**Hand-over note: folding walking frame**

I visited a group that lends walking aids to people going home from hospital. They want a plain folding walking frame: four legs, no wheels, two hand grips, open at the rear for the user to step in. It is bought in bulk, lent, wiped down and lent again, so it must be cheap. Volume is 100,000 a year.

**User and loads**
- Users weigh up to 100 kg. The walking-frame proof load for them is 1,500 N down, shared by the grips, with no lasting bend.
- Opened and locked, it must hold 200 N sideways on one grip.
- People fall onto the front. With 1,000 N down there it may bend, but must not come apart.

**Fit to the user**
- Grip height must cover 850 to 950 mm, in steps of 30 mm or less.
- Grips at least 100 mm long and no more than 40 mm thick.
- At least 400 mm clear between the grips.
- No more than 2.7 kg; users lift it at every step.

**Folding**
- The user folds one side at a time, keeping a hand on the frame. Many have weak fingers, so the release must work with the palm, at 20 N or less.
- Folded, no more than 170 mm thick, to stand behind a car seat or a bed.
- Folded sides must not flap when it is carried.

**At home**
- Opened at any height, it must pass a 650 mm doorway.
- All four feet within 2 mm of one plane, so that it doesn't rock.
- Each foot needs at least 35 mm of flat tread.
- Their stores hold spare rubber feet for 28.6 mm tube. These must fit.
- It will see bathrooms, rain and disinfectant wipes.

Processes and suppliers are open.

# The design

## What the loads ask

The proof load puts 750 N on each grip and 375 N on each foot. The sideways load is a twisting load: a grip centred 136 mm behind the front leg turns 200 N into 27 N·m about that leg. The lock must hold this with little play, because any slack shows up at the rear feet.

## Keeping body weight out of the hinge

Each side is one arch: front leg, handle and rear leg in a single bent tube. Its front leg turns in a sleeve on a separate front frame, so weight runs from grip to floor without crossing the hinge.

The alternative is a front frame with its own legs and the sides hinged beside them. That needs two more tubes of about 770 mm, or 0.38 kg in the same aluminium, on a product already tight on mass.

The arch is 25.4 × 1.2 mm 6061-T6. Taken as a simple beam between leg centres, the handle sees 750 × 272 / 4 = 51 N·m. Over 527 mm³ that is 97 MPa, against a yield of about 240 MPa.

Both legs lean inwards 5.5°, so 375 N on a foot pushes it outwards with 36 N. At full height an unbraced leg would bend out about 23 mm. A brace riveted 334 mm up each leg cuts the free length from 966 to 509 mm, and the bend to about 3 mm.

The brace is 21 × 1 mm tube of soft 5052 aluminium. Its ends are pressed into double-walled saddles that lie round the legs, so the rivets don't crush the brace.

## A front frame that makes room for the sides

Two steel cross tubes, 25 and 13 mm across and 113 mm apart, join the 30 mm sleeves on 480 mm centres. They bow forwards about 50 mm. A straight upper tube would stop the first side about 5° short of flat, where its rear leg meets the tube. With the bow it folds flat, and the second side lies over it at 7.6°.

Steel welds without losing the temper that 6061-T6 would lose. The sleeves are reamed to 28 mm after welding, which removes the distortion.

An acetal liner at the top and a nylon ring at the foot keep the aluminium leg off the steel sleeve. They bear about 170 mm apart. The liner's lip is moulded 0.25 mm under the leg's size, and its drag is meant to keep folded sides from flapping while the frame is carried upright.

A collar above and a curved steel stop below trap the sleeve with 0.8 mm of end play. If the whole 1,000 N fall lands beside one leg, the stop's rivet carries it against a rating of 2,900 N. The ring sees 1,000 N over 36 mm², or 28 MPa, where moist nylon yields at about 40 MPa.

## Locking far from the axis

The simplest lock is a sprung button through sleeve and leg. At a radius of 12.7 mm, 27 N·m puts 2,130 N on it. An 8 mm button would press on the 1.2 mm wall with 221 MPa, and 0.3 mm of play would let the rear foot move 10 mm.

Instead, a collar riveted to the leg carries an arm, and a slotted steel link joins the arm to the upper cross tube. The link slides on a guide post. At 93° a sprung pin rises into its lock hole, and arm, link and tube form a rigid triangle.

The link's line passes 45 mm from the hinge axis, so it carries 27 / 0.045 = 600 N. The 9.4 mm nose passes right through the 2.5 mm link. The slot runs on 0.5 mm past the locked place, so its end doesn't keep the pin from seating. Stacked play is about 0.33 mm, or 3 mm at a rear foot.

Two blind rivets key the collar to the leg. Each takes 27 / 0.0254 = 1,060 N, about 64 MPa on the collar's glass-filled nylon.

## A release for the palm

An acetal paddle, one per side, sits over the lock hole. Its 24 mm dome moves 3.2 mm, which pushes the pin down until the nose clears the link. The spring gives about 0.9 N/mm and is then 10 mm short of its free length, so it pushes with about 9 N. Bending the paddle's leaf brings the total to about 12 N.

## Legs that take the stores' rubber feet

The spare feet fix the lower tubes at 28.6 mm. If these slid inside the legs, the arch would need tube of at least 31 mm and 0.2 kg more metal. So they slide outside, with a 26 mm bore over the 25.4 mm leg.

Eight holes at 25 mm pitch give the steps, and a bought 8 mm snap button catches them. At full height 91 mm of leg remains inside. A ribbed plug in the leg's end and a soft ring on the lower tube's top take up the gap at two spaced places. A steel washer keeps the tube from cutting through the rubber.

## Making 100,000 a year

- **Side frames:** bent in T4 temper over a mandrel at 70 mm radius, aged to T6, drilled in a jig and anodised. The holes stay clear of the bends.
- **Lower legs:** sawn from stock tube, drilled and anodised.
- **Front frame:** tubes bent and drilled, welded in a jig, dip-primed, then powder coated with the sleeves' bores and the holes for pins and posts plugged. Plastics go in afterwards.
- **Braces:** bent, pressed in a die, drilled and coated before fitting.
- **Links and stops:** stamped and zinc plated.
- **Pins, posts and pivots:** cold headed, with hollow tails where they are riveted.
- **Lock springs:** coiled from 0.7 mm stainless wire.
- **Plastics:** injection moulded. The feet are compression moulded.
- **Bought:** snap buttons, blind rivets, brace and paddle rivets, steel washers.

## Order of assembly

1. Weld, ream, prime and coat the front frame.
2. Press in the liners; drop in the springs, saddle washers and lock pins.
3. Rivet each paddle to its link, lay the link in place with the slide washer on top, and rivet its guide post.
4. Push the grips onto the side frames and rivet on the collars.
5. Pass the front legs down through the sleeves, right side first. Add rings and stops, then set the pivots with the side swung open.
6. Rivet the braces. Fitted earlier, they would stop the legs passing through the sleeves.
7. Fit buttons and plugs, then the finished lower legs.

## Check against the brief

- **1,500 N on the grips:** to be tested; 97 MPa worked for the handle.
- **200 N sideways:** to be tested, above all the collar at its rivets.
- **1,000 N on the front:** stop and ring hold by calculation; welds to be tested.
- **Grip height:** met, about 807 to 981 mm in 25 mm steps.
- **Grips:** met, 119 mm long and about 36 mm thick once stretched over the tube.
- **Clear width:** met, about 452 mm at the grips' front ends.
- **Mass:** to be weighed. With steel braces and a 1.2 mm wall on the upper cross tube it would be about 3.04 kg. Aluminium braces save 0.32 kg and a 1 mm wall 0.05 kg, which leaves 3.04 − 0.32 − 0.05 = 2.67 kg, too close to the limit to count as met until a frame is weighed. The braces are soft 5052, because 6061-T6 would crack in the tight folds of the saddles. Braces and tube both need load tests.
- **Release:** about 12 N by calculation; to be tested.
- **Folded thickness:** missed at the two highest leg settings. There the first side's rear foot meets the other front leg, and the second side is held out to more than 200 mm, so the legs must be pushed in first. Two settings bring that rear foot 2 × 25 × sin 11° = 9.5 mm closer. The lean that the sleeves need against tipping, below, parts foot and leg by 2 × 700 × sin 2.5° = 61 mm, as they meet some 700 mm under the sleeves' middle; how the sides then cross must be checked. At the lower six settings it is at most 145 mm, from paddle to rear foot.
- **Flapping:** missed when carried flat, to be tested upright; drag is estimated at 0.7 to 1.5 N·m, against 0.2 N·m from a side's weight with the frame nearly upright. Carried flat with the sides underneath, that weight gives about 1.5 N·m, as much as the greatest drag, so a catch for the folded sides must be added.
- **Doorway:** met, 568 mm across the rear feet at full height.
- **Feet in one plane:** within 0.1 mm as drawn; production scatter to be tested.
- **Tread:** met. The foot is 40 mm across, and its 2 mm edge radius takes 2.2 mm off each side, which leaves 40 − 2 × 2.2 = 35.6 mm flat. A 5 mm radius would leave about 29 mm. The leg's lean still makes the rubber settle onto the edge.
- **Spare feet:** met, 28.6 mm tube.
- **Wet use:** to be tested. Powder alone would leave the sleeves' bores and the edges of the pin and post holes bare, and they would rust, so the frame is dip-primed first. Primer 0.02 mm thick takes 0.04 mm of the 0.1 mm play round pins, posts and sleeve rings, and squeezes the liners by as much. Fits and wear must be checked on primed frames. Chlorine attacks the acetal of liners and paddles, so the group must be asked what its disinfectant wipes contain, and the plastics tested with them.
- **Low cost:** not costed; prices for pieces, tools and assembly must be worked out before release.

Other weak spots:
- The grip's centre is only 4 mm inside the line of the feet. With 250 N on one grip I estimate that the frame tips at 1 to 2.5° of side slope, and I would want about 3.5°. Both sleeves must lean in 2.5° at the top, with the upper cross tube bent to stay square to them. That adds about as much to the slope, making 3.5 to 5°, to be tested; the sides stay flat, with about 630 mm across the rear feet and 430 mm between the grips.
- Nothing stops a paddle from being pulled up, and about 7 N may leave it bent. The link needs a stop above the paddle's leaf, which is still to be drawn.
- The height buttons need 15 N, which is a thumb's work and hard for weak fingers. Whether the group's staff will always set the height is still to be asked; if not, the buttons need a lever for the palm.

## Too easily tipped to be lent yet

The model that follows doesn't have the sleeves' lean, the catch for the folded sides or the stops above the paddles. The upper cross tube, the lock and the way the sides cross have still to be worked out for the lean. All that, the load tests, the weighing, the costing, the tests with wipes and the checks on primed frames hold up its release, the tipping first, because a user could fall.

design.py (build123d, millimetres) builds the pieces and their assembly, and ends with product, the parts list, where each made piece names the folder of its shop programs. Its other words: bodies: what moves as one, the first standing still; joins: how the copies of a body hold; joints: a tree, each at 0 in the pose drawn; stops: copies that meet at the end of a range; loops: pins that close a linkage; followers: pushed along until they touch; springs: their two ends; order: each copy with the way it comes from, and how far; show: about six seconds of the product at work; stands: false if it is held, hung or bolted down; limbs: a latch, tab or flap that bends as part of its piece; carries: the load of its use; yearly: how many are made in a year; spec: the ratings, loads, sizes and flows of such a product.

FILE: design.py
"""Folding walking frame with two release paddles, drawn folded and at its lowest setting."""
from math import acos, asin, atan2, cos, degrees, pi, radians, sin, sqrt, tan

from build123d import *


PLAY, WIDE_PLAY, DRAFT, TAPER = 0.3, 0.4, 1, 0.12  # the wide play is for punched or coated holes and for stacks
CLOSE_PLAY = 0.1  # for the fits that carry the lock's load
RUBBER_STRETCH, TPU_STRETCH = 1.5, 0.8  # interference of the soft pieces, which are drawn as moulded

# Side frame: a symmetric arch. Heights named _Z run up a leg from its sole.
TUBE_D, FRAME_BEND, RAKE, FOOT_SPAN, HANDLE_Z = 25.4, 70, 5.5, 424, 791
TUBE_WALL, LEG_END_Z = 1.2, 18
GRIP_L, GRIP_D, GRIP_NECK_D, GRIP_BEAD = 119, 35, 31.5, 7
BRACE_D, BRACE_BEND, BRACE_Z, BRACE_END_Z, BRACE_RIVET_Z, BRACE_CORNER = 21, 58, 405, 305, 334, 5
BRACE_WALL = 1
RIVET_D, RIVET_HEAD_D, RIVET_HEAD_H, RIVET_ROLL_D, RIVET_ROLL_H = 5, 9, 1.5, 7.5, 1
RIVET_HOLE, RIVET_BORE, RIVET_BORE_IN = 5.2, 3.5, 0.5
BRACE_GRIP = TUBE_D + 2 * BRACE_WALL
BRACE_INSET = BRACE_GRIP - TUBE_D / 2 - BRACE_D / 2

# Front frame and hinges
WIDTH, BOW, BOW_BEND = 480, 12.5, 150
SLEEVE_D, SLEEVE_Z = 30, 489.5
UPPER_D, UPPER_Z, LOWER_D, LOWER_Z, LOWER_FLAT = 25, 646.5, 13, 533.5, 8
SLEEVE_WALL, UPPER_WALL, LOWER_WALL = 1.2, 1, 1
SLEEVE_BORE, WELD_LAND = 28, 6  # reamed H7 after welding; the sleeve's end stands clear of the bead, inside the collar
DRAIN_D, DRAIN_AT = 3, 55  # under the lower cross tube
LINER_L, LINER_SEAT, LINER_FLANGE, CAP_SEAT, CAP_FLOOR, END_PLAY = 18, 8, 1.2, 4, 2.5, 0.8
LINER_D, LINER_BORE = SLEEVE_BORE + 0.1, TUBE_D + PLAY  # as moulded; pressed in, its bore closes to 0.1 of play or less
CRUSH_RIBS, CRUSH_D, CRUSH_SPAN, CRUSH_LEAD = 6, 1.2, SLEEVE_BORE + 0.25, 1.5  # they keep the smallest liner tight too
SPIGOT_D, CAP_BORE = SLEEVE_BORE - CLOSE_PLAY, TUBE_D + 0.2
LIP_BORE, LIP_T, LIP_BAND = TUBE_D - 0.25, 0.8, 3  # the leg stretches the liner's lip, which drags with 0.7 to 1.5 Nm
CAP_D, CAP_H, CAP_EDGE = 33.5, 15.5, 2
STOP_H, STOP_T, STOP_ARC, STOP_LEG, STOP_CORNER = 16, 2, 90, 3, 2.5
BLIND_HOLE, BLIND_HEAD_D, BLIND_HEAD_H, BLIND_RIM, BLIND_BULB_D, BLIND_MANDREL = 4.9, 10.1, 2, 0.7, 7, 2.95  # steel blind rivet 4.8, 2900 N in shear
SLEEVE_TOP = UPPER_Z + UPPER_D / 2 + WELD_LAND
SLEEVE_L = SLEEVE_TOP - SLEEVE_Z
STOP_Z = SLEEVE_Z - CAP_FLOOR - STOP_H / 2

# Folding lock. A side's swing is measured from the line between the sleeves.
FOLDED = (7.6, -1)  # left, right
OPEN, FLAT_FOLDED = 93, -2.4
COLLAR_D, COLLAR_Z, COLLAR_H, COLLAR_RIVET_H, COLLAR_SEAT_D, COLLAR_SEAT_SPAN = 34.5, 662.5, 27, 19, 10.6, 32.4
ARM_L, ARM_T, ARM_ROOT_W, ARM_END_D, BLEND_L, BLEND_H, BLEND_R = 56, 4, 28, 19, 15, 10, 20
ARM_WALL, SKIRT_BORE, COLLAR_TAPER = 3.5, 30.8, 0.25
POST_AT, PIN_AT = 99, 126  # along the upper cross tube, from the leg's axis
LINK_T, LINK_GAP, LINK_END, LINK_EDGE, LINK_CORNER = 2.5, 3, 9.5, 19, 8
LINK_TIP, LINK_TIP_W, LINK_PLAY = 9, 13, 0.5
OVERTRAVEL = 0.5  # the slot runs on past the locked place, so that its end never keeps the pin from seating
PIVOT_HEAD_D, WASHER_D, WASHER_T, STEM_HOLE, STEM_L = 11, 14, 1.5, 5, 20
PIVOT_HOLE, POST_HOLE, LOCK_HOLE, PIN_HOLE, NOSE_H, NOSE_TAPER, PIN_H = 7, 6.5, 9.5, 11, 3, 0.25, 12
PIVOT_D, POST_D, NOSE_D, PIN_D, STEM_D = (hole - CLOSE_PLAY for hole in (PIVOT_HOLE, POST_HOLE, LOCK_HOLE, PIN_HOLE, STEM_HOLE))
SPRING_D, SPRING_WIRE, SPRING_COILS, SPRING_FREE = 8, 0.7, 6, 21
PADDLE_D, PADDLE_H, PADDLE_RIM_Z, PADDLE_SKEW, TAIL_W, TAIL_T, TAIL_END = 24, 4, 4.6, 17, 12, 3.5, 52
APRON_Z, APRON_FROM = 0.8, 3
PADDLE_WALL, LEAF_ROOT, LEAF_BLEND, PUSHER_D, PEG_L, PEG_AT = 1.4, 31, 5, 3, 4, 37
TAIL_RIVET_D, TAIL_RIVET_HEAD_D, TAIL_HOLE, TAIL_RIVET_AT = 3, 5.5, 3.1, 46  # semi-tubular rivet 3 x 8
PUSHER_Z = NOSE_H - LINK_T + 0.2
LINK_Z = UPPER_Z + UPPER_D / 2 + LINK_GAP
LINK_TOP = LINK_Z + LINK_T
SPRING_Z = UPPER_Z - sqrt((UPPER_D / 2 - UPPER_WALL) ** 2 - (SPRING_D / 2) ** 2)
SPRING_L = LINK_Z - NOSE_H - PIN_H - SPRING_Z
ARM_H = LINK_TOP + WIDE_PLAY / 2 - COLLAR_Z
SKIRT_H = SLEEVE_TOP + LINER_FLANGE + END_PLAY - COLLAR_Z
POST_SEAT = UPPER_D / 2 + sqrt((UPPER_D / 2 - UPPER_WALL) ** 2 - (POST_D / 2) ** 2)  # from the tube's crown down to its floor
POST_SHOULDER, PIVOT_SHOULDER = POST_SEAT + LINK_GAP + LINK_T + WASHER_T, ARM_T + WIDE_PLAY

# Telescopic legs
EXTENSION_D, EXTENSION_L = 28.6, 271  # 1 1/8 inch, the size that spare tips fit
BUTTON_D, BUTTON_Z, BUTTON_STAND, BUTTON_DOME = 8, 91, 5.5, 3  # its straight shank passes the extension's wall by 0.9
EXTENSION_WALL, HOLES, HOLE_PITCH, LEG_HOLE, EXTENSION_HOLE = 1.3, 8, 25, 8.3, 8.5
HAIRPIN_L, HAIRPIN_W, HAIRPIN_T, HAIRPIN_END, HAIRPIN_BITE = 42, 10, 0.6, 2.4, 0.2
HAIRPIN_FREE = 32  # across its legs before fitting; closed to the leg's bore it presses with 10 N, and 15 N push it in
RING_D, RING_H, RING_LIP, RING_EDGE = 32.5, 15.5, 3, 1.5
RING_BORE = TUBE_D - 0.7  # the lip still grips the leg once the extension has stretched the ring
PIP_D, PIP_H, PIP_AT = 4, 0.6, 6  # the ring's pip snaps into a hole of the extension
PLUG_D, PLUG_FLANGE, PLUG_WALL, BARBS, BARB_PITCH = 25.6, 3, 2, 3, 4
RIBS, RIB_D, RIB_SPAN = 6, 3, EXTENSION_D - 2 * EXTENSION_WALL + 0.8  # the ribs still press on the extension once the leg has squeezed the plug
TIP_D, TIP_TOP_D, TIP_H, TIP_EDGE = 40, 33.5, 42, 2
TIP_FLOOR, TIP_WASHER_T, TREAD_RINGS = 11, 2.5, (5, 11)
EXTENSION_Z = TIP_FLOOR + TIP_WASHER_T
HAIRPIN_SEAT = sqrt((TUBE_D - 2 * TUBE_WALL) ** 2 - HAIRPIN_W ** 2) / 2 + HAIRPIN_BITE  # the leaf's edges press on the bore
HOLE_ROW = [BUTTON_Z - EXTENSION_Z + i * HOLE_PITCH for i in range(HOLES)]

LOW = (Align.CENTER, Align.CENTER, Align.MIN)
HIGH = (Align.CENTER, Align.CENTER, Align.MAX)
ALONG_X = Rot(Y=90)


def spot(place, x=0, y=0, z=0):
    return tuple((place * Pos(x, y, z)).position)


def way(place, x=0, y=0, z=0):
    return tuple(Vector(spot(place, x, y, z)) - place.position)


HANDS = (1, -1)  # left, right
HINGES = (Pos(X=-WIDTH / 2), Pos(X=WIDTH / 2) * Rot(Z=180))
BAR_ENDS = [hinge * Rot(Z=hand * BOW) for hinge, hand in zip(HINGES, HANDS)]  # x along the cross tubes
LEGS = (Location(), Rot(Y=-RAKE) * Pos(X=FOOT_SPAN) * Rot(Y=-RAKE) * Rot(Z=180))  # front, rear: z up the leg, x toward the other
COLLAR_SEATS = [Pos(Z=COLLAR_RIVET_H) * Rot(X=turn) * Pos(Z=COLLAR_SEAT_SPAN / 2) for turn in (90, -90)]


def arch(start, top, inset=0):
    """Corners of a centre line that runs up the front leg, across and down the rear leg."""
    front, rear = LEGS
    return [spot(leg, inset, 0, z) for leg, z in ((front, start), (front, top), (rear, top), (rear, start))]


def bow(start):
    """Corners of a cross tube's centre line, which begins so far from each sleeve's axis."""
    x, y = WIDTH / 2 - start * cos(radians(BOW)), start * sin(radians(BOW))
    return [(-x, y, 0), (0, WIDTH / 2 * tan(radians(BOW)), 0), (x, y, 0)]


FRAME_PATH = arch(LEG_END_Z, HANDLE_Z)
BRACE_PATH = arch(BRACE_END_Z, BRACE_Z, BRACE_INSET)
UPPER_PATH, LOWER_PATH = bow(SLEEVE_D / 4), bow(SLEEVE_D / 2)


def from_pivot(distance, swing):
    """From the link's pivot to a place on the upper cross tube, with the side at that swing."""
    return Vector(distance, 0).rotate(Axis.Z, BOW) - Vector(ARM_L, 0).rotate(Axis.Z, -swing)


def heading(v):
    return degrees(atan2(v.Y, v.X))


# The link has its pivot at the origin and its lock hole on x. Open, the hole is over the pin and the post is near the slot's end.
LOCK_X = from_pivot(PIN_AT, OPEN).length
POST_X, SLOT_Y, _ = from_pivot(POST_AT, OPEN).rotate(Axis.Z, -heading(from_pivot(PIN_AT, OPEN)))
SLOT_START, SLOT_END = POST_AT - ARM_L - 2, POST_X - WIDE_PLAY / 2 + OVERTRAVEL
TAIL_HOLES = [spot(Pos(X=LOCK_X) * Rot(Z=PADDLE_SKEW), -x)[:2] for x in (PEG_AT, TAIL_RIVET_AT)]
LINK_OUTLINE = [(-LINK_END, -LINK_END), (LOCK_X - TAIL_END, -LINK_EDGE), (POST_X, -LINK_EDGE), (LOCK_X + LINK_TIP, -LINK_TIP_W / 2),
                (LOCK_X + LINK_TIP, LINK_TIP_W / 2), (POST_X, LINK_EDGE), (SLOT_START, LINK_EDGE), (-LINK_END, LINK_END)]
TAIL_HEEL = (-LEAF_ROOT - 3.5, 0)
LEAF_UNDERSIDE = [TAIL_HEEL, (-LEAF_ROOT, TAIL_T - PADDLE_WALL), (-PADDLE_D / 2 - 1, PADDLE_RIM_Z), (0, PADDLE_RIM_Z)]


def link_turn(swing):
    """The link's angle to the collar's arm."""
    post = from_pivot(POST_AT, swing)
    return swing + heading(post) - degrees(asin(SLOT_Y / post.length))


def bent_tube(corners, radius, d, wall):
    with BuildPart() as tube:
        with BuildLine() as path:
            FilletPolyline(*corners, radius=radius)
        with BuildSketch(Plane(path.line @ 0, z_dir=path.line % 0)):
            Circle(d / 2)
            Circle(d / 2 - wall, mode=Mode.SUBTRACT)
        sweep()
    return tube.part


def ring(d, bore, height):
    with BuildPart() as piece:
        Cylinder(d / 2, height, align=LOW)
        Hole(bore / 2)
    return piece.part


def revolved(*profile):
    """A round piece from its half section, as (radius, height)."""
    with BuildPart() as piece:
        with BuildSketch(Plane.XZ):
            Polygon(*profile, align=None)
        revolve(axis=Axis.Z)
    return piece.part


def make_side_frame():
    with BuildPart() as frame:
        add(bent_tube(FRAME_PATH, FRAME_BEND, TUBE_D, TUBE_WALL))
        with Locations(*[leg * Pos(Z=BRACE_RIVET_Z) * ALONG_X for leg in LEGS]):
            Cylinder(RIVET_HOLE / 2, 2 * TUBE_D, mode=Mode.SUBTRACT)
        with Locations(Pos(Z=COLLAR_Z + COLLAR_RIVET_H) * Rot(X=90)):
            Cylinder(BLIND_HOLE / 2, 2 * TUBE_D, mode=Mode.SUBTRACT)
        with Locations(*[leg * Pos(Z=BUTTON_Z) * ALONG_X for leg in LEGS]):
            Cylinder(LEG_HOLE / 2, TUBE_D, align=LOW, mode=Mode.SUBTRACT)
        with Locations(Pos(Z=STOP_Z) * ALONG_X):
            Cylinder(BLIND_HOLE / 2, TUBE_D, align=LOW, mode=Mode.SUBTRACT)
    return frame.part


def make_grip():
    end, bore, neck, bead = GRIP_L / 2, (TUBE_D - RUBBER_STRETCH) / 2, GRIP_NECK_D / 2, GRIP_D / 2
    with BuildPart() as grip:
        with BuildSketch():
            with BuildLine():
                Polyline((end, neck), (end, bore), (0, bore))
                Spline((0, bead), (end - 2 * GRIP_BEAD, neck), (end - GRIP_BEAD / 2, bead), (end, neck), tangents=((1, 0), (1, 0), (1, 0), (0, -1)))
                mirror(about=Plane.YZ)
            make_face()
        revolve(axis=Axis.X)
    return grip.part


def pressed_section(thick, inset=0):
    """The brace's tube pressed in round a leg to that thickness, its girth kept: two folds, the back, and the crown at the origin."""
    radius, fold_r, centre = (TUBE_D + thick) / 2, max(thick / 2 - inset, 0.05), Pos(X=-thick - TUBE_D / 2)
    half = 45 * (BRACE_D - thick) / radius
    angles = (0, 90, 180) if half > 1 else (20, 90, 160)  # the round tube has four arcs too
    near, far = ([spot(centre * Rot(Z=side * half) * Pos(X=radius) * Rot(Z=side * a), fold_r) for a in angles] for side in (1, -1))
    arcs = near, (near[2], spot(centre, radius - fold_r), far[2]), far[::-1], (far[0], spot(centre, radius + fold_r), near[0])
    return Face(Wire([Edge.make_three_point_arc(*arc) for arc in arcs]))


def make_brace():
    """Each end is pressed shut into a double-walled saddle, which opens out to the round tube where the bend leaves the leg."""
    crown, bend_z = BRACE_BEND - BRACE_D / 2, BRACE_Z - BRACE_BEND * tan(radians(45 - RAKE / 2))
    back = crown + 2 * BRACE_WALL
    run_out = acos(back / (crown + BRACE_D))
    stations = [(Pos(BRACE_INSET + BRACE_BEND, 0, bend_z) * Rot(Y=degrees(a)) * Pos(X=-crown), back / cos(a) - crown)
                for a in [run_out * i / 6 for i in range(7)]]
    with BuildPart() as saddle:
        extrude(stations[0][0] * pressed_section(2 * BRACE_WALL), bend_z - BRACE_END_Z, dir=(0, 0, -1))
        with BuildSketch(Plane.XZ), Locations((BRACE_INSET, BRACE_END_Z)):
            RectangleRounded(BRACE_D, BRACE_Z, BRACE_CORNER, align=Align.MIN)
        extrude(amount=BRACE_D, both=True, mode=Mode.INTERSECT)
        for inset, mode in ((0, Mode.ADD), (BRACE_WALL, Mode.SUBTRACT)):  # outside and inside
            loft([place * pressed_section(thick, inset) for place, thick in stations], mode=mode)
        with Locations(Pos(Z=BRACE_RIVET_Z) * ALONG_X):
            Hole(RIVET_HOLE / 2)
    with BuildPart() as brace:
        with BuildLine() as path:
            FilletPolyline(*BRACE_PATH, radius=BRACE_BEND)
        start = (bend_z - BRACE_END_Z + run_out * BRACE_BEND) / path.wire().length
        run = path.wire().trim(start, 1 - start)
        with BuildSketch(Plane(run @ 0, z_dir=run % 0)):
            Circle(BRACE_D / 2)
            Circle(BRACE_D / 2 - BRACE_WALL, mode=Mode.SUBTRACT)
        sweep(path=run)
        with Locations(*LEGS):
            add(saddle.part)
    return brace.part


def make_sleeve():
    return ring(SLEEVE_D, SLEEVE_BORE, SLEEVE_L)


def make_upper_cross_tube():
    with BuildPart() as tube:
        add(bent_tube(UPPER_PATH, BOW_BEND, UPPER_D, UPPER_WALL))
        with Locations(*HINGES):
            Hole(SLEEVE_D / 2)  # notches for the sleeves
        with Locations(*[end * Pos(X=POST_AT) for end in BAR_ENDS]):
            Hole(RIVET_HOLE / 2)
            Cylinder(POST_HOLE / 2, UPPER_D, align=LOW, mode=Mode.SUBTRACT)
        with Locations(*[end * Pos(X=PIN_AT) for end in BAR_ENDS]):
            Hole(STEM_HOLE / 2)
            Cylinder(PIN_HOLE / 2, UPPER_D, align=LOW, mode=Mode.SUBTRACT)
    return tube.part


def make_lower_cross_tube():
    wide, start = pi * (LOWER_D - LOWER_WALL) / 2 + LOWER_WALL, SLEEVE_D / 2 + LOWER_FLAT
    end = start + 1.2 * LOWER_D
    flat, round_again = (BAR_ENDS[0] * Plane.YZ.offset(x).location for x in (start, end))
    with BuildPart() as tube:
        with BuildSketch(flat):
            SlotOverall(wide, 2 * LOWER_WALL, rotation=90)
        extrude(amount=-LOWER_FLAT)
        for inset, mode in ((0, Mode.ADD), (2 * LOWER_WALL, Mode.SUBTRACT)):  # from the flat to the round, outside and inside
            with BuildSketch(flat):
                SlotOverall(wide - inset, max(2 * LOWER_WALL - inset, 0.1), rotation=90)
            with BuildSketch(round_again):
                Circle((LOWER_D - inset) / 2)
            loft(mode=mode)
        mirror(about=Plane.YZ)
        add(bent_tube(bow(end), BOW_BEND, LOWER_D, LOWER_WALL))
        with Locations(*[place * Pos(X=DRAIN_AT) for place in BAR_ENDS]):
            Cylinder(DRAIN_D / 2, LOWER_D, align=HIGH, mode=Mode.SUBTRACT)
    return tube.part


def make_liner():  # a bush pressed into the sleeve; below its seat a thin lip stands free and hugs the leg
    bore, seat, lip, draft = LINER_BORE / 2, LINER_D / 2, LIP_BORE / 2, TAPER / 3
    with BuildPart() as liner:
        add(revolved((lip, -LINER_L), (lip + draft, LIP_BAND - LINER_L), (bore - draft, -LINER_SEAT), (bore + draft, 0), (bore + PLAY, LINER_FLANGE),
                     (SLEEVE_D / 2, LINER_FLANGE), (SLEEVE_D / 2, 0), (seat, 0), (seat, -LINER_SEAT),
                     (bore + LIP_T, -LINER_SEAT - CRUSH_LEAD), (lip + LIP_T, -LINER_L)))
        with PolarLocations((CRUSH_SPAN - CRUSH_D) / 2, CRUSH_RIBS):
            add(revolved((0, 0), (CRUSH_D / 2, 0), (CRUSH_D / 2, CRUSH_LEAD - LINER_SEAT), (CRUSH_D / 4, -LINER_SEAT), (0, -LINER_SEAT)))
    return liner.part


def cap_body(d, height, floor, edge):
    """The outside of a ring that caps a tube's end at z = 0."""
    with BuildPart() as cap:
        with BuildSketch(Plane.XY.offset(height - floor)):
            Circle(d / 2)
        extrude(amount=-height, taper=DRAFT)
        fillet(cap.edges().sort_by(Axis.Z)[0], edge)
    return cap.part


def make_sleeve_ring():
    """Caps the sleeve's foot, trapped between it and the stop."""
    seat, spigot, rim = (SLEEVE_D + WIDE_PLAY) / 2, SPIGOT_D / 2, CAP_H - CAP_FLOOR
    groove = revolved((spigot, 0), (seat, 0), (seat + TAPER, rim), (0, rim), (0, CAP_SEAT + 1), (spigot - PLAY, CAP_SEAT + 1), (spigot, CAP_SEAT))
    with BuildPart() as cap:
        add(cap_body(CAP_D, CAP_H, CAP_FLOOR, CAP_EDGE))
        add(groove, mode=Mode.SUBTRACT)  # its inner wall is the lower liner
        Hole(CAP_BORE / 2)
        with Locations(Pos(Z=CAP_SEAT)):
            Cone(CAP_BORE / 2, CAP_BORE / 2 + PLAY / 2, 1, align=LOW, mode=Mode.SUBTRACT)
        Cone(CAP_BORE / 2 + TAPER, CAP_BORE / 2, CAP_FLOOR, align=HIGH, mode=Mode.SUBTRACT)
    return cap.part


def make_sleeve_stop():
    with BuildPart() as stop:
        with BuildSketch():
            with BuildLine():
                inner, outer = (CenterArc((0, 0), TUBE_D / 2 + t, 0, STOP_ARC / 2) for t in (0, STOP_T))
                Polyline(inner @ 1, *[spot(Rot(Z=STOP_ARC / 2), TUBE_D / 2 + t, STOP_LEG) for t in (0, STOP_T)], outer @ 1)
                mirror(about=Plane.XZ)
            make_face()
        extrude(amount=STOP_H / 2, both=True)
        fillet([e for e in stop.edges() if abs(e.length - STOP_T) < 0.01], STOP_CORNER)
        with Locations(ALONG_X):
            Hole(BLIND_HOLE / 2)
    return stop.part

def arm_body(inset=0):
    """The collar's arm, which sweeps up into the collar; with an inset, the pocket under the sweep."""
    end, top = ARM_L + ARM_END_D / 2, ARM_H + ARM_T - inset
    root, foot = COLLAR_D / 2 - 1, COLLAR_D / 2 + BLEND_L
    reach = foot + 1 if inset else 2 * end
    with BuildPart() as arm:
        with BuildSketch(Plane.XY.offset(ARM_H)) as plan:
            Polygon((0, inset - ARM_ROOT_W / 2), (end, inset - ARM_END_D / 2), (end, ARM_END_D / 2 - inset), (0, ARM_ROOT_W / 2 - inset), align=None)
            fillet(plan.vertices().group_by(Axis.X)[-1], ARM_END_D / 2 - 1 - inset)
        extrude(amount=ARM_T + BLEND_H, taper=DRAFT)
        with BuildSketch(Plane.XZ):
            with BuildLine():
                RadiusArc((root, top + BLEND_H), (foot, top), -BLEND_R)
                Polyline((foot, top), (reach, top), (reach + 1, 0), (root, 0), (root, top + BLEND_H))
            make_face()
        revolve(axis=Axis.Z, mode=Mode.INTERSECT)
    return arm.part


def collar_bore():  # close on the leg at its top; the skirt covers liner and sleeve
    bore, skirt = (TUBE_D + CLOSE_PLAY) / 2, SKIRT_BORE / 2
    return revolved((0, 0), (skirt + TAPER, 0), (skirt, SKIRT_H), (bore + COLLAR_TAPER, SKIRT_H), (bore, COLLAR_H), (0, COLLAR_H))

def make_collar():
    """Keyed to the leg without play by two blind rivets, which clamp it and swell in their holes."""
    pocket = arm_body(ARM_WALL) - Cone(COLLAR_D / 2, COLLAR_D / 2 + 0.5, COLLAR_H, align=LOW)
    with BuildPart() as collar:
        with BuildSketch(Plane.XY.offset(ARM_H)) as waist:
            Circle(COLLAR_D / 2)
        extrude(waist.sketch, amount=COLLAR_H - ARM_H, taper=DRAFT)
        extrude(waist.sketch, amount=-ARM_H, taper=DRAFT)
        fillet(collar.edges().sort_by(Axis.Z)[-1], 1.2)
        add(arm_body())
        fillet([e for e in collar.edges(Select.NEW) if e.center().Z > ARM_H + 1], 1.5)
        add(pocket, mode=Mode.SUBTRACT)
        with Locations((ARM_L, 0, ARM_H)):
            Hole(PIVOT_HOLE / 2)
        add(collar_bore(), mode=Mode.SUBTRACT)
        with Locations(*COLLAR_SEATS):
            Hole(BLIND_HOLE / 2)
            Cylinder(COLLAR_SEAT_D / 2, COLLAR_D, align=LOW, mode=Mode.SUBTRACT)
    return collar.part


def make_link():
    with BuildPart() as link:
        with BuildSketch() as plate:
            Polygon(*LINK_OUTLINE, align=None)
            fillet(plate.vertices(), LINK_CORNER)
            Circle((RIVET_D + CLOSE_PLAY) / 2, mode=Mode.SUBTRACT)
            with Locations(((SLOT_START + SLOT_END) / 2, SLOT_Y)):
                SlotCenterToCenter(SLOT_END - SLOT_START, POST_D + WIDE_PLAY, mode=Mode.SUBTRACT)
            with Locations((LOCK_X, 0)):
                Circle(LOCK_HOLE / 2, mode=Mode.SUBTRACT)  # the lock hole
            with Locations(*TAIL_HOLES):
                Circle(TAIL_HOLE / 2, mode=Mode.SUBTRACT)
        extrude(amount=LINK_T / 2, both=True)
    return link.part


def make_rivet(grip, head_d=RIVET_HEAD_D, shoulder_d=RIVET_D, shoulder=0, tail=0):
    """A semi-tubular rivet whose grip runs down from z = 0: rolled over, or with a straight tail before it is set."""
    rise = RIVET_HEAD_H - 0.5
    dome = (head_d ** 2 / 4 + rise ** 2) / (2 * rise)
    with BuildPart() as rivet:
        with Locations(Pos(Z=shoulder)):
            Cylinder(head_d / 2, RIVET_HEAD_H, align=LOW)
        with Locations(Pos(Z=shoulder + RIVET_HEAD_H - dome)):
            Sphere(dome, mode=Mode.INTERSECT)
        if shoulder:
            Cylinder(shoulder_d / 2, shoulder, align=LOW)
        Cylinder(RIVET_D / 2, grip + tail, align=HIGH)
        if not tail:
            with Locations(Pos(Z=-grip)):
                Cylinder(RIVET_ROLL_D / 2, RIVET_ROLL_H, align=HIGH)
            fillet(rivet.edges().sort_by(Axis.Z)[0], 0.8 * RIVET_ROLL_H)
        with Locations(Pos(Z=RIVET_BORE_IN - grip)):
            Cylinder(RIVET_BORE / 2, grip + RIVET_D, align=HIGH, mode=Mode.SUBTRACT)
    return rivet.part


def make_pivot_rivet(tail=0):
    return make_rivet(LINK_T, PIVOT_HEAD_D, PIVOT_D, PIVOT_SHOULDER, tail)


def make_guide_post(tail=0):  # the shoulder passes the tube's crown and stands on its floor, so that riveting pinches one wall only
    return make_rivet(UPPER_D - POST_SEAT, RIVET_HEAD_D, POST_D, POST_SHOULDER, tail)


def make_paddle_rivet():
    size = TAIL_RIVET_D / RIVET_D
    return make_rivet((TAIL_T + LINK_T) / size, TAIL_RIVET_HEAD_D / size).scale(size)


def make_blind_rivet(outside):
    """As set in the leg, with its head so far from the leg's axis; the body has swollen to fill its hole."""
    r, bore = BLIND_HOLE / 2, BLIND_MANDREL / 2
    back = sqrt((TUBE_D / 2 - TUBE_WALL) ** 2 - r ** 2) - outside
    return revolved((0, 0), (bore, 0), (bore, BLIND_HEAD_H), (r, BLIND_HEAD_H), (BLIND_HEAD_D / 2, BLIND_RIM), (BLIND_HEAD_D / 2, 0), (r, 0), (r, back),
                    (BLIND_BULB_D / 2, back - 0.4), (BLIND_BULB_D / 2, back - r), (r, back - 2 * r), (0, back - 2 * r))  # one with its mandrel


def make_slide_washer():
    return ring(WASHER_D, POST_D + PLAY, WASHER_T)


def make_saddle_washer():  # carries the link clear of the tube
    with BuildPart() as saddle:
        with BuildSketch(Plane.XY.offset(LINK_GAP - LINK_PLAY)):
            Circle(WASHER_D / 2)
        extrude(amount=-2 * LINK_GAP, taper=DRAFT)
        Hole((POST_D + PLAY) / 2)
        with Locations(Pos(Z=-UPPER_D / 2) * ALONG_X):
            Cylinder(UPPER_D / 2, 2 * WASHER_D, mode=Mode.SUBTRACT)
    return saddle.part


def make_lock_pin():
    """Nose, head and stem, down from z = 0. The tapered nose finds the lock hole and fills it; it is wider than the slot, on whose edges it rides."""
    with BuildPart() as pin:
        Cone(NOSE_D / 2, NOSE_D / 2 - NOSE_TAPER, NOSE_H, align=HIGH)
        with Locations(Pos(Z=-NOSE_H)):
            Cylinder(PIN_D / 2, PIN_H, align=HIGH)
            Cylinder(STEM_D / 2, PIN_H + STEM_L, align=HIGH)
        fillet([pin.edges().sort_by(Axis.Z)[i] for i in (0, -1)], 0.5)
    return pin.part


def make_lock_spring():
    return ring(SPRING_D, SPRING_D - 2 * SPRING_WIRE, SPRING_L)


def paddle_dome(inset=0):
    with BuildPart() as dome:
        Cylinder(PADDLE_D / 2 - inset, PADDLE_H - inset, align=LOW)
        fillet(dome.edges().sort_by(Axis.Z)[-1], PADDLE_H - inset - 0.5)
    return dome.part


def paddle_apron():
    """Comes down round the link's end, so that no finger or cloth gets under the button."""
    outer, inner = PADDLE_D / 2, PADDLE_D / 2 - PADDLE_WALL
    with BuildPart() as apron:
        add(revolved((inner, PADDLE_RIM_Z), (outer, PADDLE_RIM_Z), (outer - TAPER, APRON_Z), (inner + TAPER, APRON_Z)))
        split(bisect_by=Plane((APRON_FROM, 0, APRON_Z), z_dir=(PADDLE_RIM_Z - APRON_Z, 0, APRON_FROM)))
    return apron.part


def make_paddle():
    """A leaf with a hollow button over the lock hole, pressed with the palm or thumb. A rivet holds its tail, and a peg keeps it from turning."""
    with BuildPart() as paddle:
        with BuildSketch(Plane.XZ):
            with BuildLine():
                under = FilletPolyline(*LEAF_UNDERSIDE, radius=LEAF_BLEND)
                over = FilletPolyline((-TAIL_END, TAIL_T), *[(x, z + PADDLE_WALL) for x, z in LEAF_UNDERSIDE[1:]], radius=LEAF_BLEND)
                Polyline(TAIL_HEEL, (-TAIL_END, 0), over @ 0)
                Line(under @ 1, over @ 1)
            make_face()
        extrude(amount=TAIL_W / 2, both=True)
        fillet(paddle.edges().filter_by(Axis.Z).group_by(Axis.X)[0], TAIL_W / 2 - 1)
        with Locations(Pos(Z=PADDLE_RIM_Z)):
            add(paddle_dome())
            add(paddle_dome(PADDLE_WALL), mode=Mode.SUBTRACT)
        add(paddle_apron())
        with Locations(Pos(Z=PUSHER_Z)):
            Cylinder(PUSHER_D / 2, PADDLE_RIM_Z + PADDLE_H - PADDLE_WALL / 2 - PUSHER_Z, align=LOW)  # pushes the pin out of the link
        with Locations(Pos(X=-PEG_AT)):
            Cylinder((TAIL_HOLE - PLAY) / 2, PEG_L, align=HIGH)
        with Locations(Pos(X=-TAIL_RIVET_AT)):
            Hole(TAIL_HOLE / 2)
    return paddle.part


def make_extension():
    with BuildPart() as tube:
        add(ring(EXTENSION_D, EXTENSION_D - 2 * EXTENSION_WALL, EXTENSION_L))
        with Locations(*[Pos(Z=z) * ALONG_X for z in HOLE_ROW]):
            Cylinder(EXTENSION_HOLE / 2, EXTENSION_D, align=LOW, mode=Mode.SUBTRACT)
        with Locations(Pos(Z=EXTENSION_L - PIP_AT) * ALONG_X):
            Cylinder(PIP_D / 2, EXTENSION_D, align=HIGH, mode=Mode.SUBTRACT)
    return tube.part


def make_leg_ring():
    seat = (EXTENSION_D - TPU_STRETCH) / 2
    socket = Cylinder(seat, RING_H, align=LOW) - Pos(PIP_H - seat - PIP_D / 2, 0, PIP_AT) * Sphere(PIP_D / 2)
    with BuildPart() as cap:
        add(cap_body(RING_D, RING_H, RING_LIP, RING_EDGE))
        add(socket, mode=Mode.SUBTRACT)
        Hole(RING_BORE / 2)
        chamfer(cap.edges(Select.LAST).filter_by(GeomType.CIRCLE), 0.6)  # the plug's ribs pass the lip both ways
    return cap.part


def make_guide_plug():  # its barbs grip in the leg, and the ribs of its flange run in the extension, clear of the holes
    root, crest = (TUBE_D - PLAY) / 2 - TUBE_WALL, (TUBE_D + TPU_STRETCH) / 2 - TUBE_WALL
    with BuildPart() as plug:
        Cylinder(PLUG_D / 2, PLUG_FLANGE, align=HIGH)
        with PolarLocations((RIB_SPAN - RIB_D) / 2, RIBS, 180 / RIBS):
            Cylinder(RIB_D / 2, PLUG_FLANGE, align=HIGH)
        Cone(PLUG_D / 2 - 0.8, PLUG_D / 2 - 0.8 + PLUG_FLANGE, PLUG_FLANGE, align=HIGH, mode=Mode.INTERSECT)  # lead-in
        with Locations(*[Pos(Z=(i + 0.5) * BARB_PITCH) for i in range(BARBS)]):
            Cylinder(crest, BARB_PITCH / 2, align=HIGH)
            Cone(crest, root, BARB_PITCH / 2, align=LOW)
        Hole(root - PLUG_WALL)
    return plug.part


def make_tip():
    socket = (EXTENSION_D - RUBBER_STRETCH) / 2
    with BuildPart() as tip:
        with BuildSketch(Plane.XZ) as half:
            Polygon((0, 0), (TIP_D / 2, 0), (TIP_TOP_D / 2, TIP_H), (socket, TIP_H), (socket, TIP_FLOOR), (0, TIP_FLOOR), align=None)
            fillet(half.vertices().sort_by(Axis.X)[-1], TIP_EDGE)
            fillet(half.vertices().group_by(Axis.Y)[-1].sort_by(Axis.X)[-1], 1.5)
            with Locations(*[(r, 0) for r in TREAD_RINGS]):
                Circle(1.5, mode=Mode.SUBTRACT)
        revolve(axis=Axis.Z)
    return tip.part


def make_tip_washer():  # ISO 7089 M14 keeps the tube from cutting through the rubber
    return ring(28, 15, TIP_WASHER_T)


def make_snap_spring():  # the hairpin of the snap button
    x, flat = HAIRPIN_SEAT - HAIRPIN_T / 2, BUTTON_D / 2 + 2
    with BuildPart() as hairpin:
        with BuildSketch(Plane.XZ):
            with BuildLine():
                FilletPolyline((x, -flat), (x, flat), (HAIRPIN_END, HAIRPIN_L), (-HAIRPIN_END, HAIRPIN_L), (-x, flat), (-x, -flat), radius=1.8)
            trace(line_width=HAIRPIN_T)
        extrude(amount=HAIRPIN_W / 2, both=True)
    return hairpin.part


def make_snap_button():
    with BuildPart() as button:
        with Locations(Pos(X=HAIRPIN_SEAT) * ALONG_X):
            Cylinder(BUTTON_D / 2, TUBE_D / 2 + BUTTON_STAND - HAIRPIN_SEAT, align=LOW)
        fillet(button.faces().sort_by(Axis.X)[-1].edges(), BUTTON_DOME)
    return button.part


# Places in the product. The front legs lean as in use, so that all four tips stand on the floor once it is opened.
STAND = Pos(Z=(TIP_D / 2 - TIP_EDGE) * sin(radians(RAKE))) * Rot(X=RAKE)
GRIP_PLACE = Pos((Vector(FRAME_PATH[1]) + Vector(FRAME_PATH[2])) / 2) * Rot(Y=-RAKE)
sleeves = [STAND * hinge for hinge in HINGES]
sides = [sleeve * Rot(Z=-hand * swing) for sleeve, hand, swing in zip(sleeves, HANDS, FOLDED)]
legs = [side * leg for side in sides for leg in LEGS]
posts = [STAND * end * Pos(POST_AT, 0, UPPER_Z + UPPER_D / 2) for end in BAR_ENDS]
pins = [STAND * end * Pos(X=PIN_AT) for end in BAR_ENDS]
links = [side * Pos(ARM_L, 0, LINK_TOP) * Rot(Z=hand * link_turn(swing)) for side, hand, swing in zip(sides, HANDS, FOLDED)]
paddles = [link * Pos(X=LOCK_X) * Rot(Z=hand * PADDLE_SKEW) for link, hand in zip(links, HANDS)]


def at(places, piece, offset=Location()):
    return [place * offset * piece for place in places]


if __name__ == "__main__":
    assembly = Compound(children=[
        *at(sleeves, make_sleeve(), Pos(Z=SLEEVE_Z)),  # Sleeve
        STAND * Pos(Z=UPPER_Z) * make_upper_cross_tube(),  # Upper cross tube-1
        STAND * Pos(Z=LOWER_Z) * make_lower_cross_tube(),  # Lower cross tube-1
        *at(sleeves, make_liner(), Pos(Z=SLEEVE_TOP)),  # Liner
        *at(sleeves, make_sleeve_ring(), Pos(Z=SLEEVE_Z)),  # Sleeve ring
        *at(sides, make_side_frame()),  # Side frame
        *at(sides, make_grip(), GRIP_PLACE),  # Grip
        *at(sides, make_brace()),  # Brace
        *at(legs, make_rivet(BRACE_GRIP), Pos(BRACE_GRIP - TUBE_D / 2, 0, BRACE_RIVET_Z) * ALONG_X),  # Brace rivet
        *at(sides, make_collar(), Pos(Z=COLLAR_Z)),  # Collar
        *at([side * Pos(Z=COLLAR_Z) * seat for side in sides for seat in COLLAR_SEATS], make_blind_rivet(COLLAR_SEAT_SPAN / 2)),  # Collar rivet
        *at(sides, make_sleeve_stop(), Pos(Z=STOP_Z)),  # Sleeve stop
        *at(sides, make_blind_rivet(TUBE_D / 2 + STOP_T), Pos(TUBE_D / 2 + STOP_T, 0, STOP_Z) * ALONG_X),  # Blind rivet
        *at([link * Pos(Z=-LINK_T / 2) * Rot(X=flip) for link, flip in zip(links, (0, 180))], make_link()),  # Link
        *at(links, make_pivot_rivet()),  # Pivot rivet
        *at(paddles, make_paddle()),  # Paddle
        *at(paddles, make_paddle_rivet(), Pos(-TAIL_RIVET_AT, 0, TAIL_T)),  # Paddle rivet
        *at(posts, make_guide_post(), Pos(Z=-POST_SEAT)),  # Guide post
        *at(posts, make_saddle_washer()),  # Saddle washer
        *at(posts, make_slide_washer(), Pos(Z=LINK_GAP + LINK_T)),  # Slide washer
        *at(pins, make_lock_pin(), Pos(Z=LINK_Z)),  # Lock pin
        *at(pins, make_lock_spring(), Pos(Z=SPRING_Z)),  # Lock spring
        *at(legs, make_snap_button(), Pos(Z=BUTTON_Z)),  # Snap button
        *at(legs, make_snap_spring(), Pos(Z=BUTTON_Z)),  # Snap spring
        *at(legs, make_guide_plug(), Pos(Z=LEG_END_Z)),  # Guide plug
        *at(legs, make_extension(), Pos(Z=EXTENSION_Z)),  # Extension
        *at(legs, make_leg_ring(), Pos(Z=EXTENSION_Z + EXTENSION_L) * Rot(X=180)),  # Leg ring
        *at(legs, make_tip_washer(), Pos(Z=TIP_FLOOR)),  # Tip washer
        *at(legs, make_tip()),  # Tip
    ])


def made(name, material, finish, **more):
    return {name: {"folder": name.lower().replace(" ", "_"), "material": material, "finish": finish, **more}}


def bought(name, sold_as, material, grams, finish="zinc steel", **more):
    return {name: {"bought": sold_as, "material": material, "finish": finish, "grams": grams, **more}}


def copies(names, *numbers):
    return [f"{name}-{n}" for n in numbers for name in names.split(", ")]


def put(names, numbers, direction=None, travel=50, **more):
    return {"put": copies(names, *numbers), **({"from": direction, "travel": travel} if direction else {}), **more}


GREY_PAINT, GREY, RED = "#5f6268 paint", "#6c6f74 plastic", "#c4202c plastic"
SNAP_BUTTON = f"tube snap button {BUTTON_D} mm, single, {BUTTON_STAND} proud of {TUBE_D} mm tube, hairpin {HAIRPIN_FREE} wide when free, 15 N"
UP, DOWN = way(STAND, z=1), way(STAND, z=-1)
SIDE_NAMES, LEG_NAMES = ("left", "right"), ("left front", "left rear", "right front", "right rear")
SWINGS = [OPEN - swing for swing in FOLDED]
STOP_REACH = Vector(POST_X + OVERTRAVEL, SLOT_Y).length  # from pivot to post, with the post at the slot's end
OVERSWING = degrees(acos((ARM_L ** 2 + POST_AT ** 2 - STOP_REACH ** 2) / (2 * ARM_L * POST_AT))) - BOW - OPEN  # past the lock, with the paddle held
PIN_CLEAR = 0.5  # how far under the link the paddle pushes the pin
PADDLE_PRESS = degrees(asin((PUSHER_Z + LINK_T + PIN_CLEAR) / (LEAF_ROOT + PUSHER_D / 2)))
BUTTON_PRESS = BUTTON_STAND + 2  # clear of the leg's bore
OVERRUN = LEG_END_Z - PLUG_FLANGE - EXTENSION_Z  # a leg's travel past its lowest hole
USER_NEWTONS = 1000  # a user of 100 kg
LOCK_TORQUE = 27  # Nm: 200 N sideways on a grip, locked open

bodies = {"front frame": copies("Sleeve", 1, 2)}
joins, joints, loops, followers, limbs, springs = [], [], [], [], [], []
stops = [{"joint": "left fold", "at": 0, "between": ["Brace-1", "Side frame-2"]},
         {"joint": "right fold", "at": FLAT_FOLDED - FOLDED[1], "between": ["Side frame-2", "Upper cross tube-1"]}]
order = [
    put("Sleeve", [1]),
    put("Upper cross tube, Lower cross tube", [1], (1, 0, 0)),
    put("Sleeve", [2], (1, 0, 0)),
    put("Liner, Lock spring, Saddle washer", [1, 2], UP),
    put("Lock pin", [1, 2], UP)]

for n in (2, 1):  # the right side goes in first, because the left folds over it
    name, hand, swing, side, link, post, pin, paddle = (each[n - 1] for each in (SIDE_NAMES, HANDS, SWINGS, sides, links, posts, pins, paddles))
    fold_axis, pair = way(side, z=-hand), (2 * n - 1, 2 * n)
    # Either side can be folded first, and then lies flat; the other need only be part open to let it out
    fold = {"range": [0, swing + OVERSWING]} if name == "left" else {"range": [FLAT_FOLDED - FOLDED[1], swing + OVERSWING], "after": {"left fold": SWINGS[0]}}
    bodies |= {
        f"{name} side": copies("Side frame, Grip, Brace, Collar, Sleeve stop, Blind rivet", n) + copies("Collar rivet, Brace rivet, Snap spring, Guide plug", *pair),
        f"{name} link": copies("Link, Pivot rivet, Paddle, Paddle rivet", n),
        f"{name} pin": copies("Lock pin", n)}
    joins += [
        *[[tube, f"Sleeve-{n}", "weld"] for tube in copies("Upper cross tube, Lower cross tube", 1)],  # MIG, in a jig
        *[[*copies(names, n), "press"] for names in ("Grip, Side frame", "Liner, Sleeve")],
        *[[*copies(names, n), "stake"] for names in ("Pivot rivet, Link", "Paddle rivet, Link", "Blind rivet, Side frame")],
        *[[rivet, f"Side frame-{n}", "stake"] for rivet in copies("Brace rivet, Collar rivet", *pair)],
        [f"Guide post-{n}", "Upper cross tube-1", "stake"]]
    joints += [
        {"name": f"{name} fold", "type": "hinge", "on": "front frame", "moves": f"{name} side", "at": spot(side, z=UPPER_Z), "axis": fold_axis,
         **fold, "lifted": True, "holds_by": copies("Liner, Side frame", n)},  # the lip's drag holds it folded; open, the pin locks it
        {"name": f"{name} link", "type": "hinge", "on": f"{name} side", "moves": f"{name} link", "at": spot(link), "axis": UP},
        {"name": f"{name} pin", "type": "slide", "on": "front frame", "moves": f"{name} pin", "at": spot(pin, z=UPPER_Z), "axis": UP, "range": [-PIN_CLEAR, NOSE_H]}]
    stops += [{"joint": f"{name} fold", "at": swing + OVERSWING, "between": copies("Link, Guide post", n)}]
    loops += [{"between": [f"{name} link", "front frame"], "type": "slot", "at": spot(post, z=LINK_GAP), "axis": UP, "along": way(link, x=1)}]
    # The pin rides on the link's underside until the lock hole comes over it.
    followers += [{"joint": f"{name} pin", "between": [f"Lock pin-{n}", f"{name} paddle", f"Link-{n}"], "toward": 1}]
    limbs += [{"name": f"{name} paddle", "of": f"Paddle-{n}", "box": [[-LEAF_ROOT, -PADDLE_D, 0], [PADDLE_D] * 3],
               "at": spot(paddle, -LEAF_ROOT, 0, TAIL_T - PADDLE_WALL / 2), "axis": way(paddle, y=1), "range": [0, PADDLE_PRESS],
               "after": {**fold.get("after", {}), f"{name} fold": swing}}]  # it can be pressed at any time, but meets the pin only then
    springs += [{"copy": f"Lock spring-{n}", "from": ["front frame", spot(pin, z=SPRING_Z)], "to": [f"{name} pin", spot(pin, z=SPRING_Z + SPRING_L)]}]
    order += [
        {"group": f"{name} link", "steps": [put("Link", [n]), put("Paddle", [n], UP), put("Paddle rivet", [n], UP)]},
        {"put": [f"@{name} link"], "from": UP, "travel": 30},
        put("Slide washer", [n], UP),
        put("Guide post", [n], UP),
        {"group": f"{name} side", "steps": [put("Side frame", [n]), put("Grip", [n], along=f"Side frame-{n}"),
                                            put("Collar", [n], DOWN, HANDLE_Z), *[put("Collar rivet", [k], way(side * seat, z=1)) for k, seat in zip(pair, COLLAR_SEATS)]]},
        {"put": [f"@{name} side"], "turn": {"at": spot(side), "axis": fold_axis, "angle": 45}, "from": UP, "travel": HANDLE_Z},
        put("Sleeve ring", [n], DOWN, UPPER_Z),
        put("Sleeve stop", [n], way(side, x=1), 30),
        put("Blind rivet", [n], way(side, x=1), 30),
        put("Pivot rivet", [n], UP, 30),  # this and the brace rivets are set with the side swung open, which clears the anvil
        put("Brace", [n], path=[way(side * Rot(Y=-RAKE), y=-3, z=-90), way(side, y=-60)]),
        *[put("Brace rivet", [k], way(legs[k - 1], x=1)) for k in pair]]

for n, (name, leg) in enumerate(zip(LEG_NAMES, legs), 1):
    side, button, foot = f"{name.split()[0]} side", f"{name} button", f"{name} foot"
    up, down = way(leg, z=1), way(leg, z=-1)
    bodies |= {button: copies("Snap button", n), foot: copies("Extension, Leg ring, Tip washer, Tip", n)}
    joins += [[*copies("Leg ring, Extension", n), "snap"], [*copies("Tip, Extension", n), "press"], [f"Guide plug-{n}", f"Side frame-{(n + 1) // 2}", "press"]]
    joints += [
        {"name": button, "type": "slide", "on": side, "moves": button, "at": spot(leg, z=BUTTON_Z), "axis": way(leg, x=-1), "range": [0, BUTTON_PRESS]},
        {"name": f"{name} leg", "type": "slide", "on": side, "moves": foot, "at": spot(leg, z=BUTTON_Z), "axis": down, "range": [-OVERRUN, (HOLES - 1) * HOLE_PITCH],
         "after": {button: BUTTON_STAND}, "holds_by": copies("Snap button, Extension", n), "comes_out": True, "lifted": True}]
    stops += [{"joint": f"{name} leg", "at": -OVERRUN, "between": copies("Guide plug, Tip washer", n)}]
    springs += [{"copy": f"Snap spring-{n}", "from": [side, spot(leg, -HAIRPIN_SEAT, 0, BUTTON_Z)], "to": [button, spot(leg, HAIRPIN_SEAT, 0, BUTTON_Z)]}]
    order += [
        put("Snap spring, Snap button", [n], path=[way(leg, x=-BUTTON_PRESS), way(leg, z=-BUTTON_Z - HAIRPIN_L)]),
        put("Guide plug", [n], down, 30),
        {"group": foot, "steps": [put("Tip", [n]), put("Tip washer", [n], up), put("Extension", [n], up), put("Leg ring", [n], up)]},
        {"put": [f"@{foot}"], "from": down, "travel": EXTENSION_L + RING_H, "aside": {f"Snap button-{n}": way(leg, x=-BUTTON_STAND)}}]

product = {
    "name": "Folding walking frame",
    "yearly": 100000,
    "pieces": {
        **made("Sleeve", "mild steel S235", GREY_PAINT),
        **made("Upper cross tube", "mild steel S235", GREY_PAINT),
        **made("Lower cross tube", "mild steel S235", GREY_PAINT),
        **made("Liner", "acetal (POM)", GREY, flexible=True),
        **made("Sleeve ring", "PA6", GREY),
        **made("Side frame", "aluminium 6061-T6", "aluminium"),
        **made("Grip", "TPE", GREY),
        **made("Brace", "aluminium 5052-O", GREY_PAINT),
        **made("Collar", "PA6-GF30", GREY),
        **made("Sleeve stop", "steel DC01", "zinc steel"),
        **made("Link", "mild steel S235", "zinc steel"),
        **made("Pivot rivet", "cold-heading steel C10C", "zinc steel", set=True),
        **made("Guide post", "cold-heading steel C10C", "zinc steel", set=True),
        **made("Paddle", "acetal (POM)", RED),
        **made("Saddle washer", "acetal (POM)", GREY),
        **made("Slide washer", "acetal (POM)", RED),
        **made("Lock pin", "cold-heading steel C10C", "zinc steel"),
        **made("Lock spring", "stainless steel 304", "stainless steel"),
        **made("Guide plug", "TPU", GREY),
        **made("Extension", "aluminium 6061-T6", "aluminium"),
        **made("Leg ring", "TPU", GREY),
        **made("Tip", "rubber NR", "#41587a rubber"),
        **bought("Brace rivet", "semi-tubular rivet 5 x 30.5, oval head, steel", "mild steel", 5.1, set=True),
        **bought("Collar rivet", "steel blind rivet 4.8 x 10, dome, zinc steel, grip 4 to 6", "mild steel", 2.3, set=True),
        **bought("Paddle rivet", "semi-tubular rivet 3 x 8, oval head, steel", "mild steel", 0.5, set=True),
        **bought("Blind rivet", "steel blind rivet 4.8 x 8, dome, zinc steel, grip 2 to 4", "mild steel", 2.1, set=True),
        **bought("Snap button", SNAP_BUTTON, "spring steel", 2.8),
        **bought("Snap spring", SNAP_BUTTON, "spring steel", 4.8, flexible=True),
        "Tip washer": {"bought": "ISO7089 M14"},
    },
    "bodies": bodies, "joins": joins, "joints": joints, "stops": stops, "loops": loops,
    "followers": followers, "limbs": limbs, "springs": springs, "order": order,
    "show": [
        {"move": {"left fold": SWINGS[0]}, "seconds": 0.9},
        {"move": {"right fold": SWINGS[1]}, "seconds": 0.9},
        {"move": {f"{name} button": BUTTON_STAND for name in LEG_NAMES}, "seconds": 0.4},
        {"move": {f"{name} leg": 4 * HOLE_PITCH for name in LEG_NAMES}, "seconds": 1},
        {"move": {f"{name} button": 0 for name in LEG_NAMES}, "seconds": 0.6},
        {"move": {"right paddle": PADDLE_PRESS}, "seconds": 0.4},
        {"move": {"right fold": 0}, "seconds": 0.8},
        {"move": {"right paddle": 0, "left paddle": PADDLE_PRESS}, "seconds": 0.3},
        {"move": {"left fold": 0}, "seconds": 0.8},
        {"move": {"left paddle": 0}, "seconds": 0.2},
    ],
    "stands": False,
    "carries": [{"on": copies("Grip", 1, 2), "newtons": USER_NEWTONS}],  # it is loaded only when open
    "spec": {"grams": 2700,
             "work": [{"drive": f"{name} paddle", "by": "hand", "out": f"{name} pin", "travel": NOSE_H} for name in SIDE_NAMES],
             "loads": [*[{"on": grip, "newtons": USER_NEWTONS / 2, "way": [0, 0, -1]} for grip in copies("Grip", 1, 2)],
                       {"joint": "left fold", "newton_metres": LOCK_TORQUE}]},
}
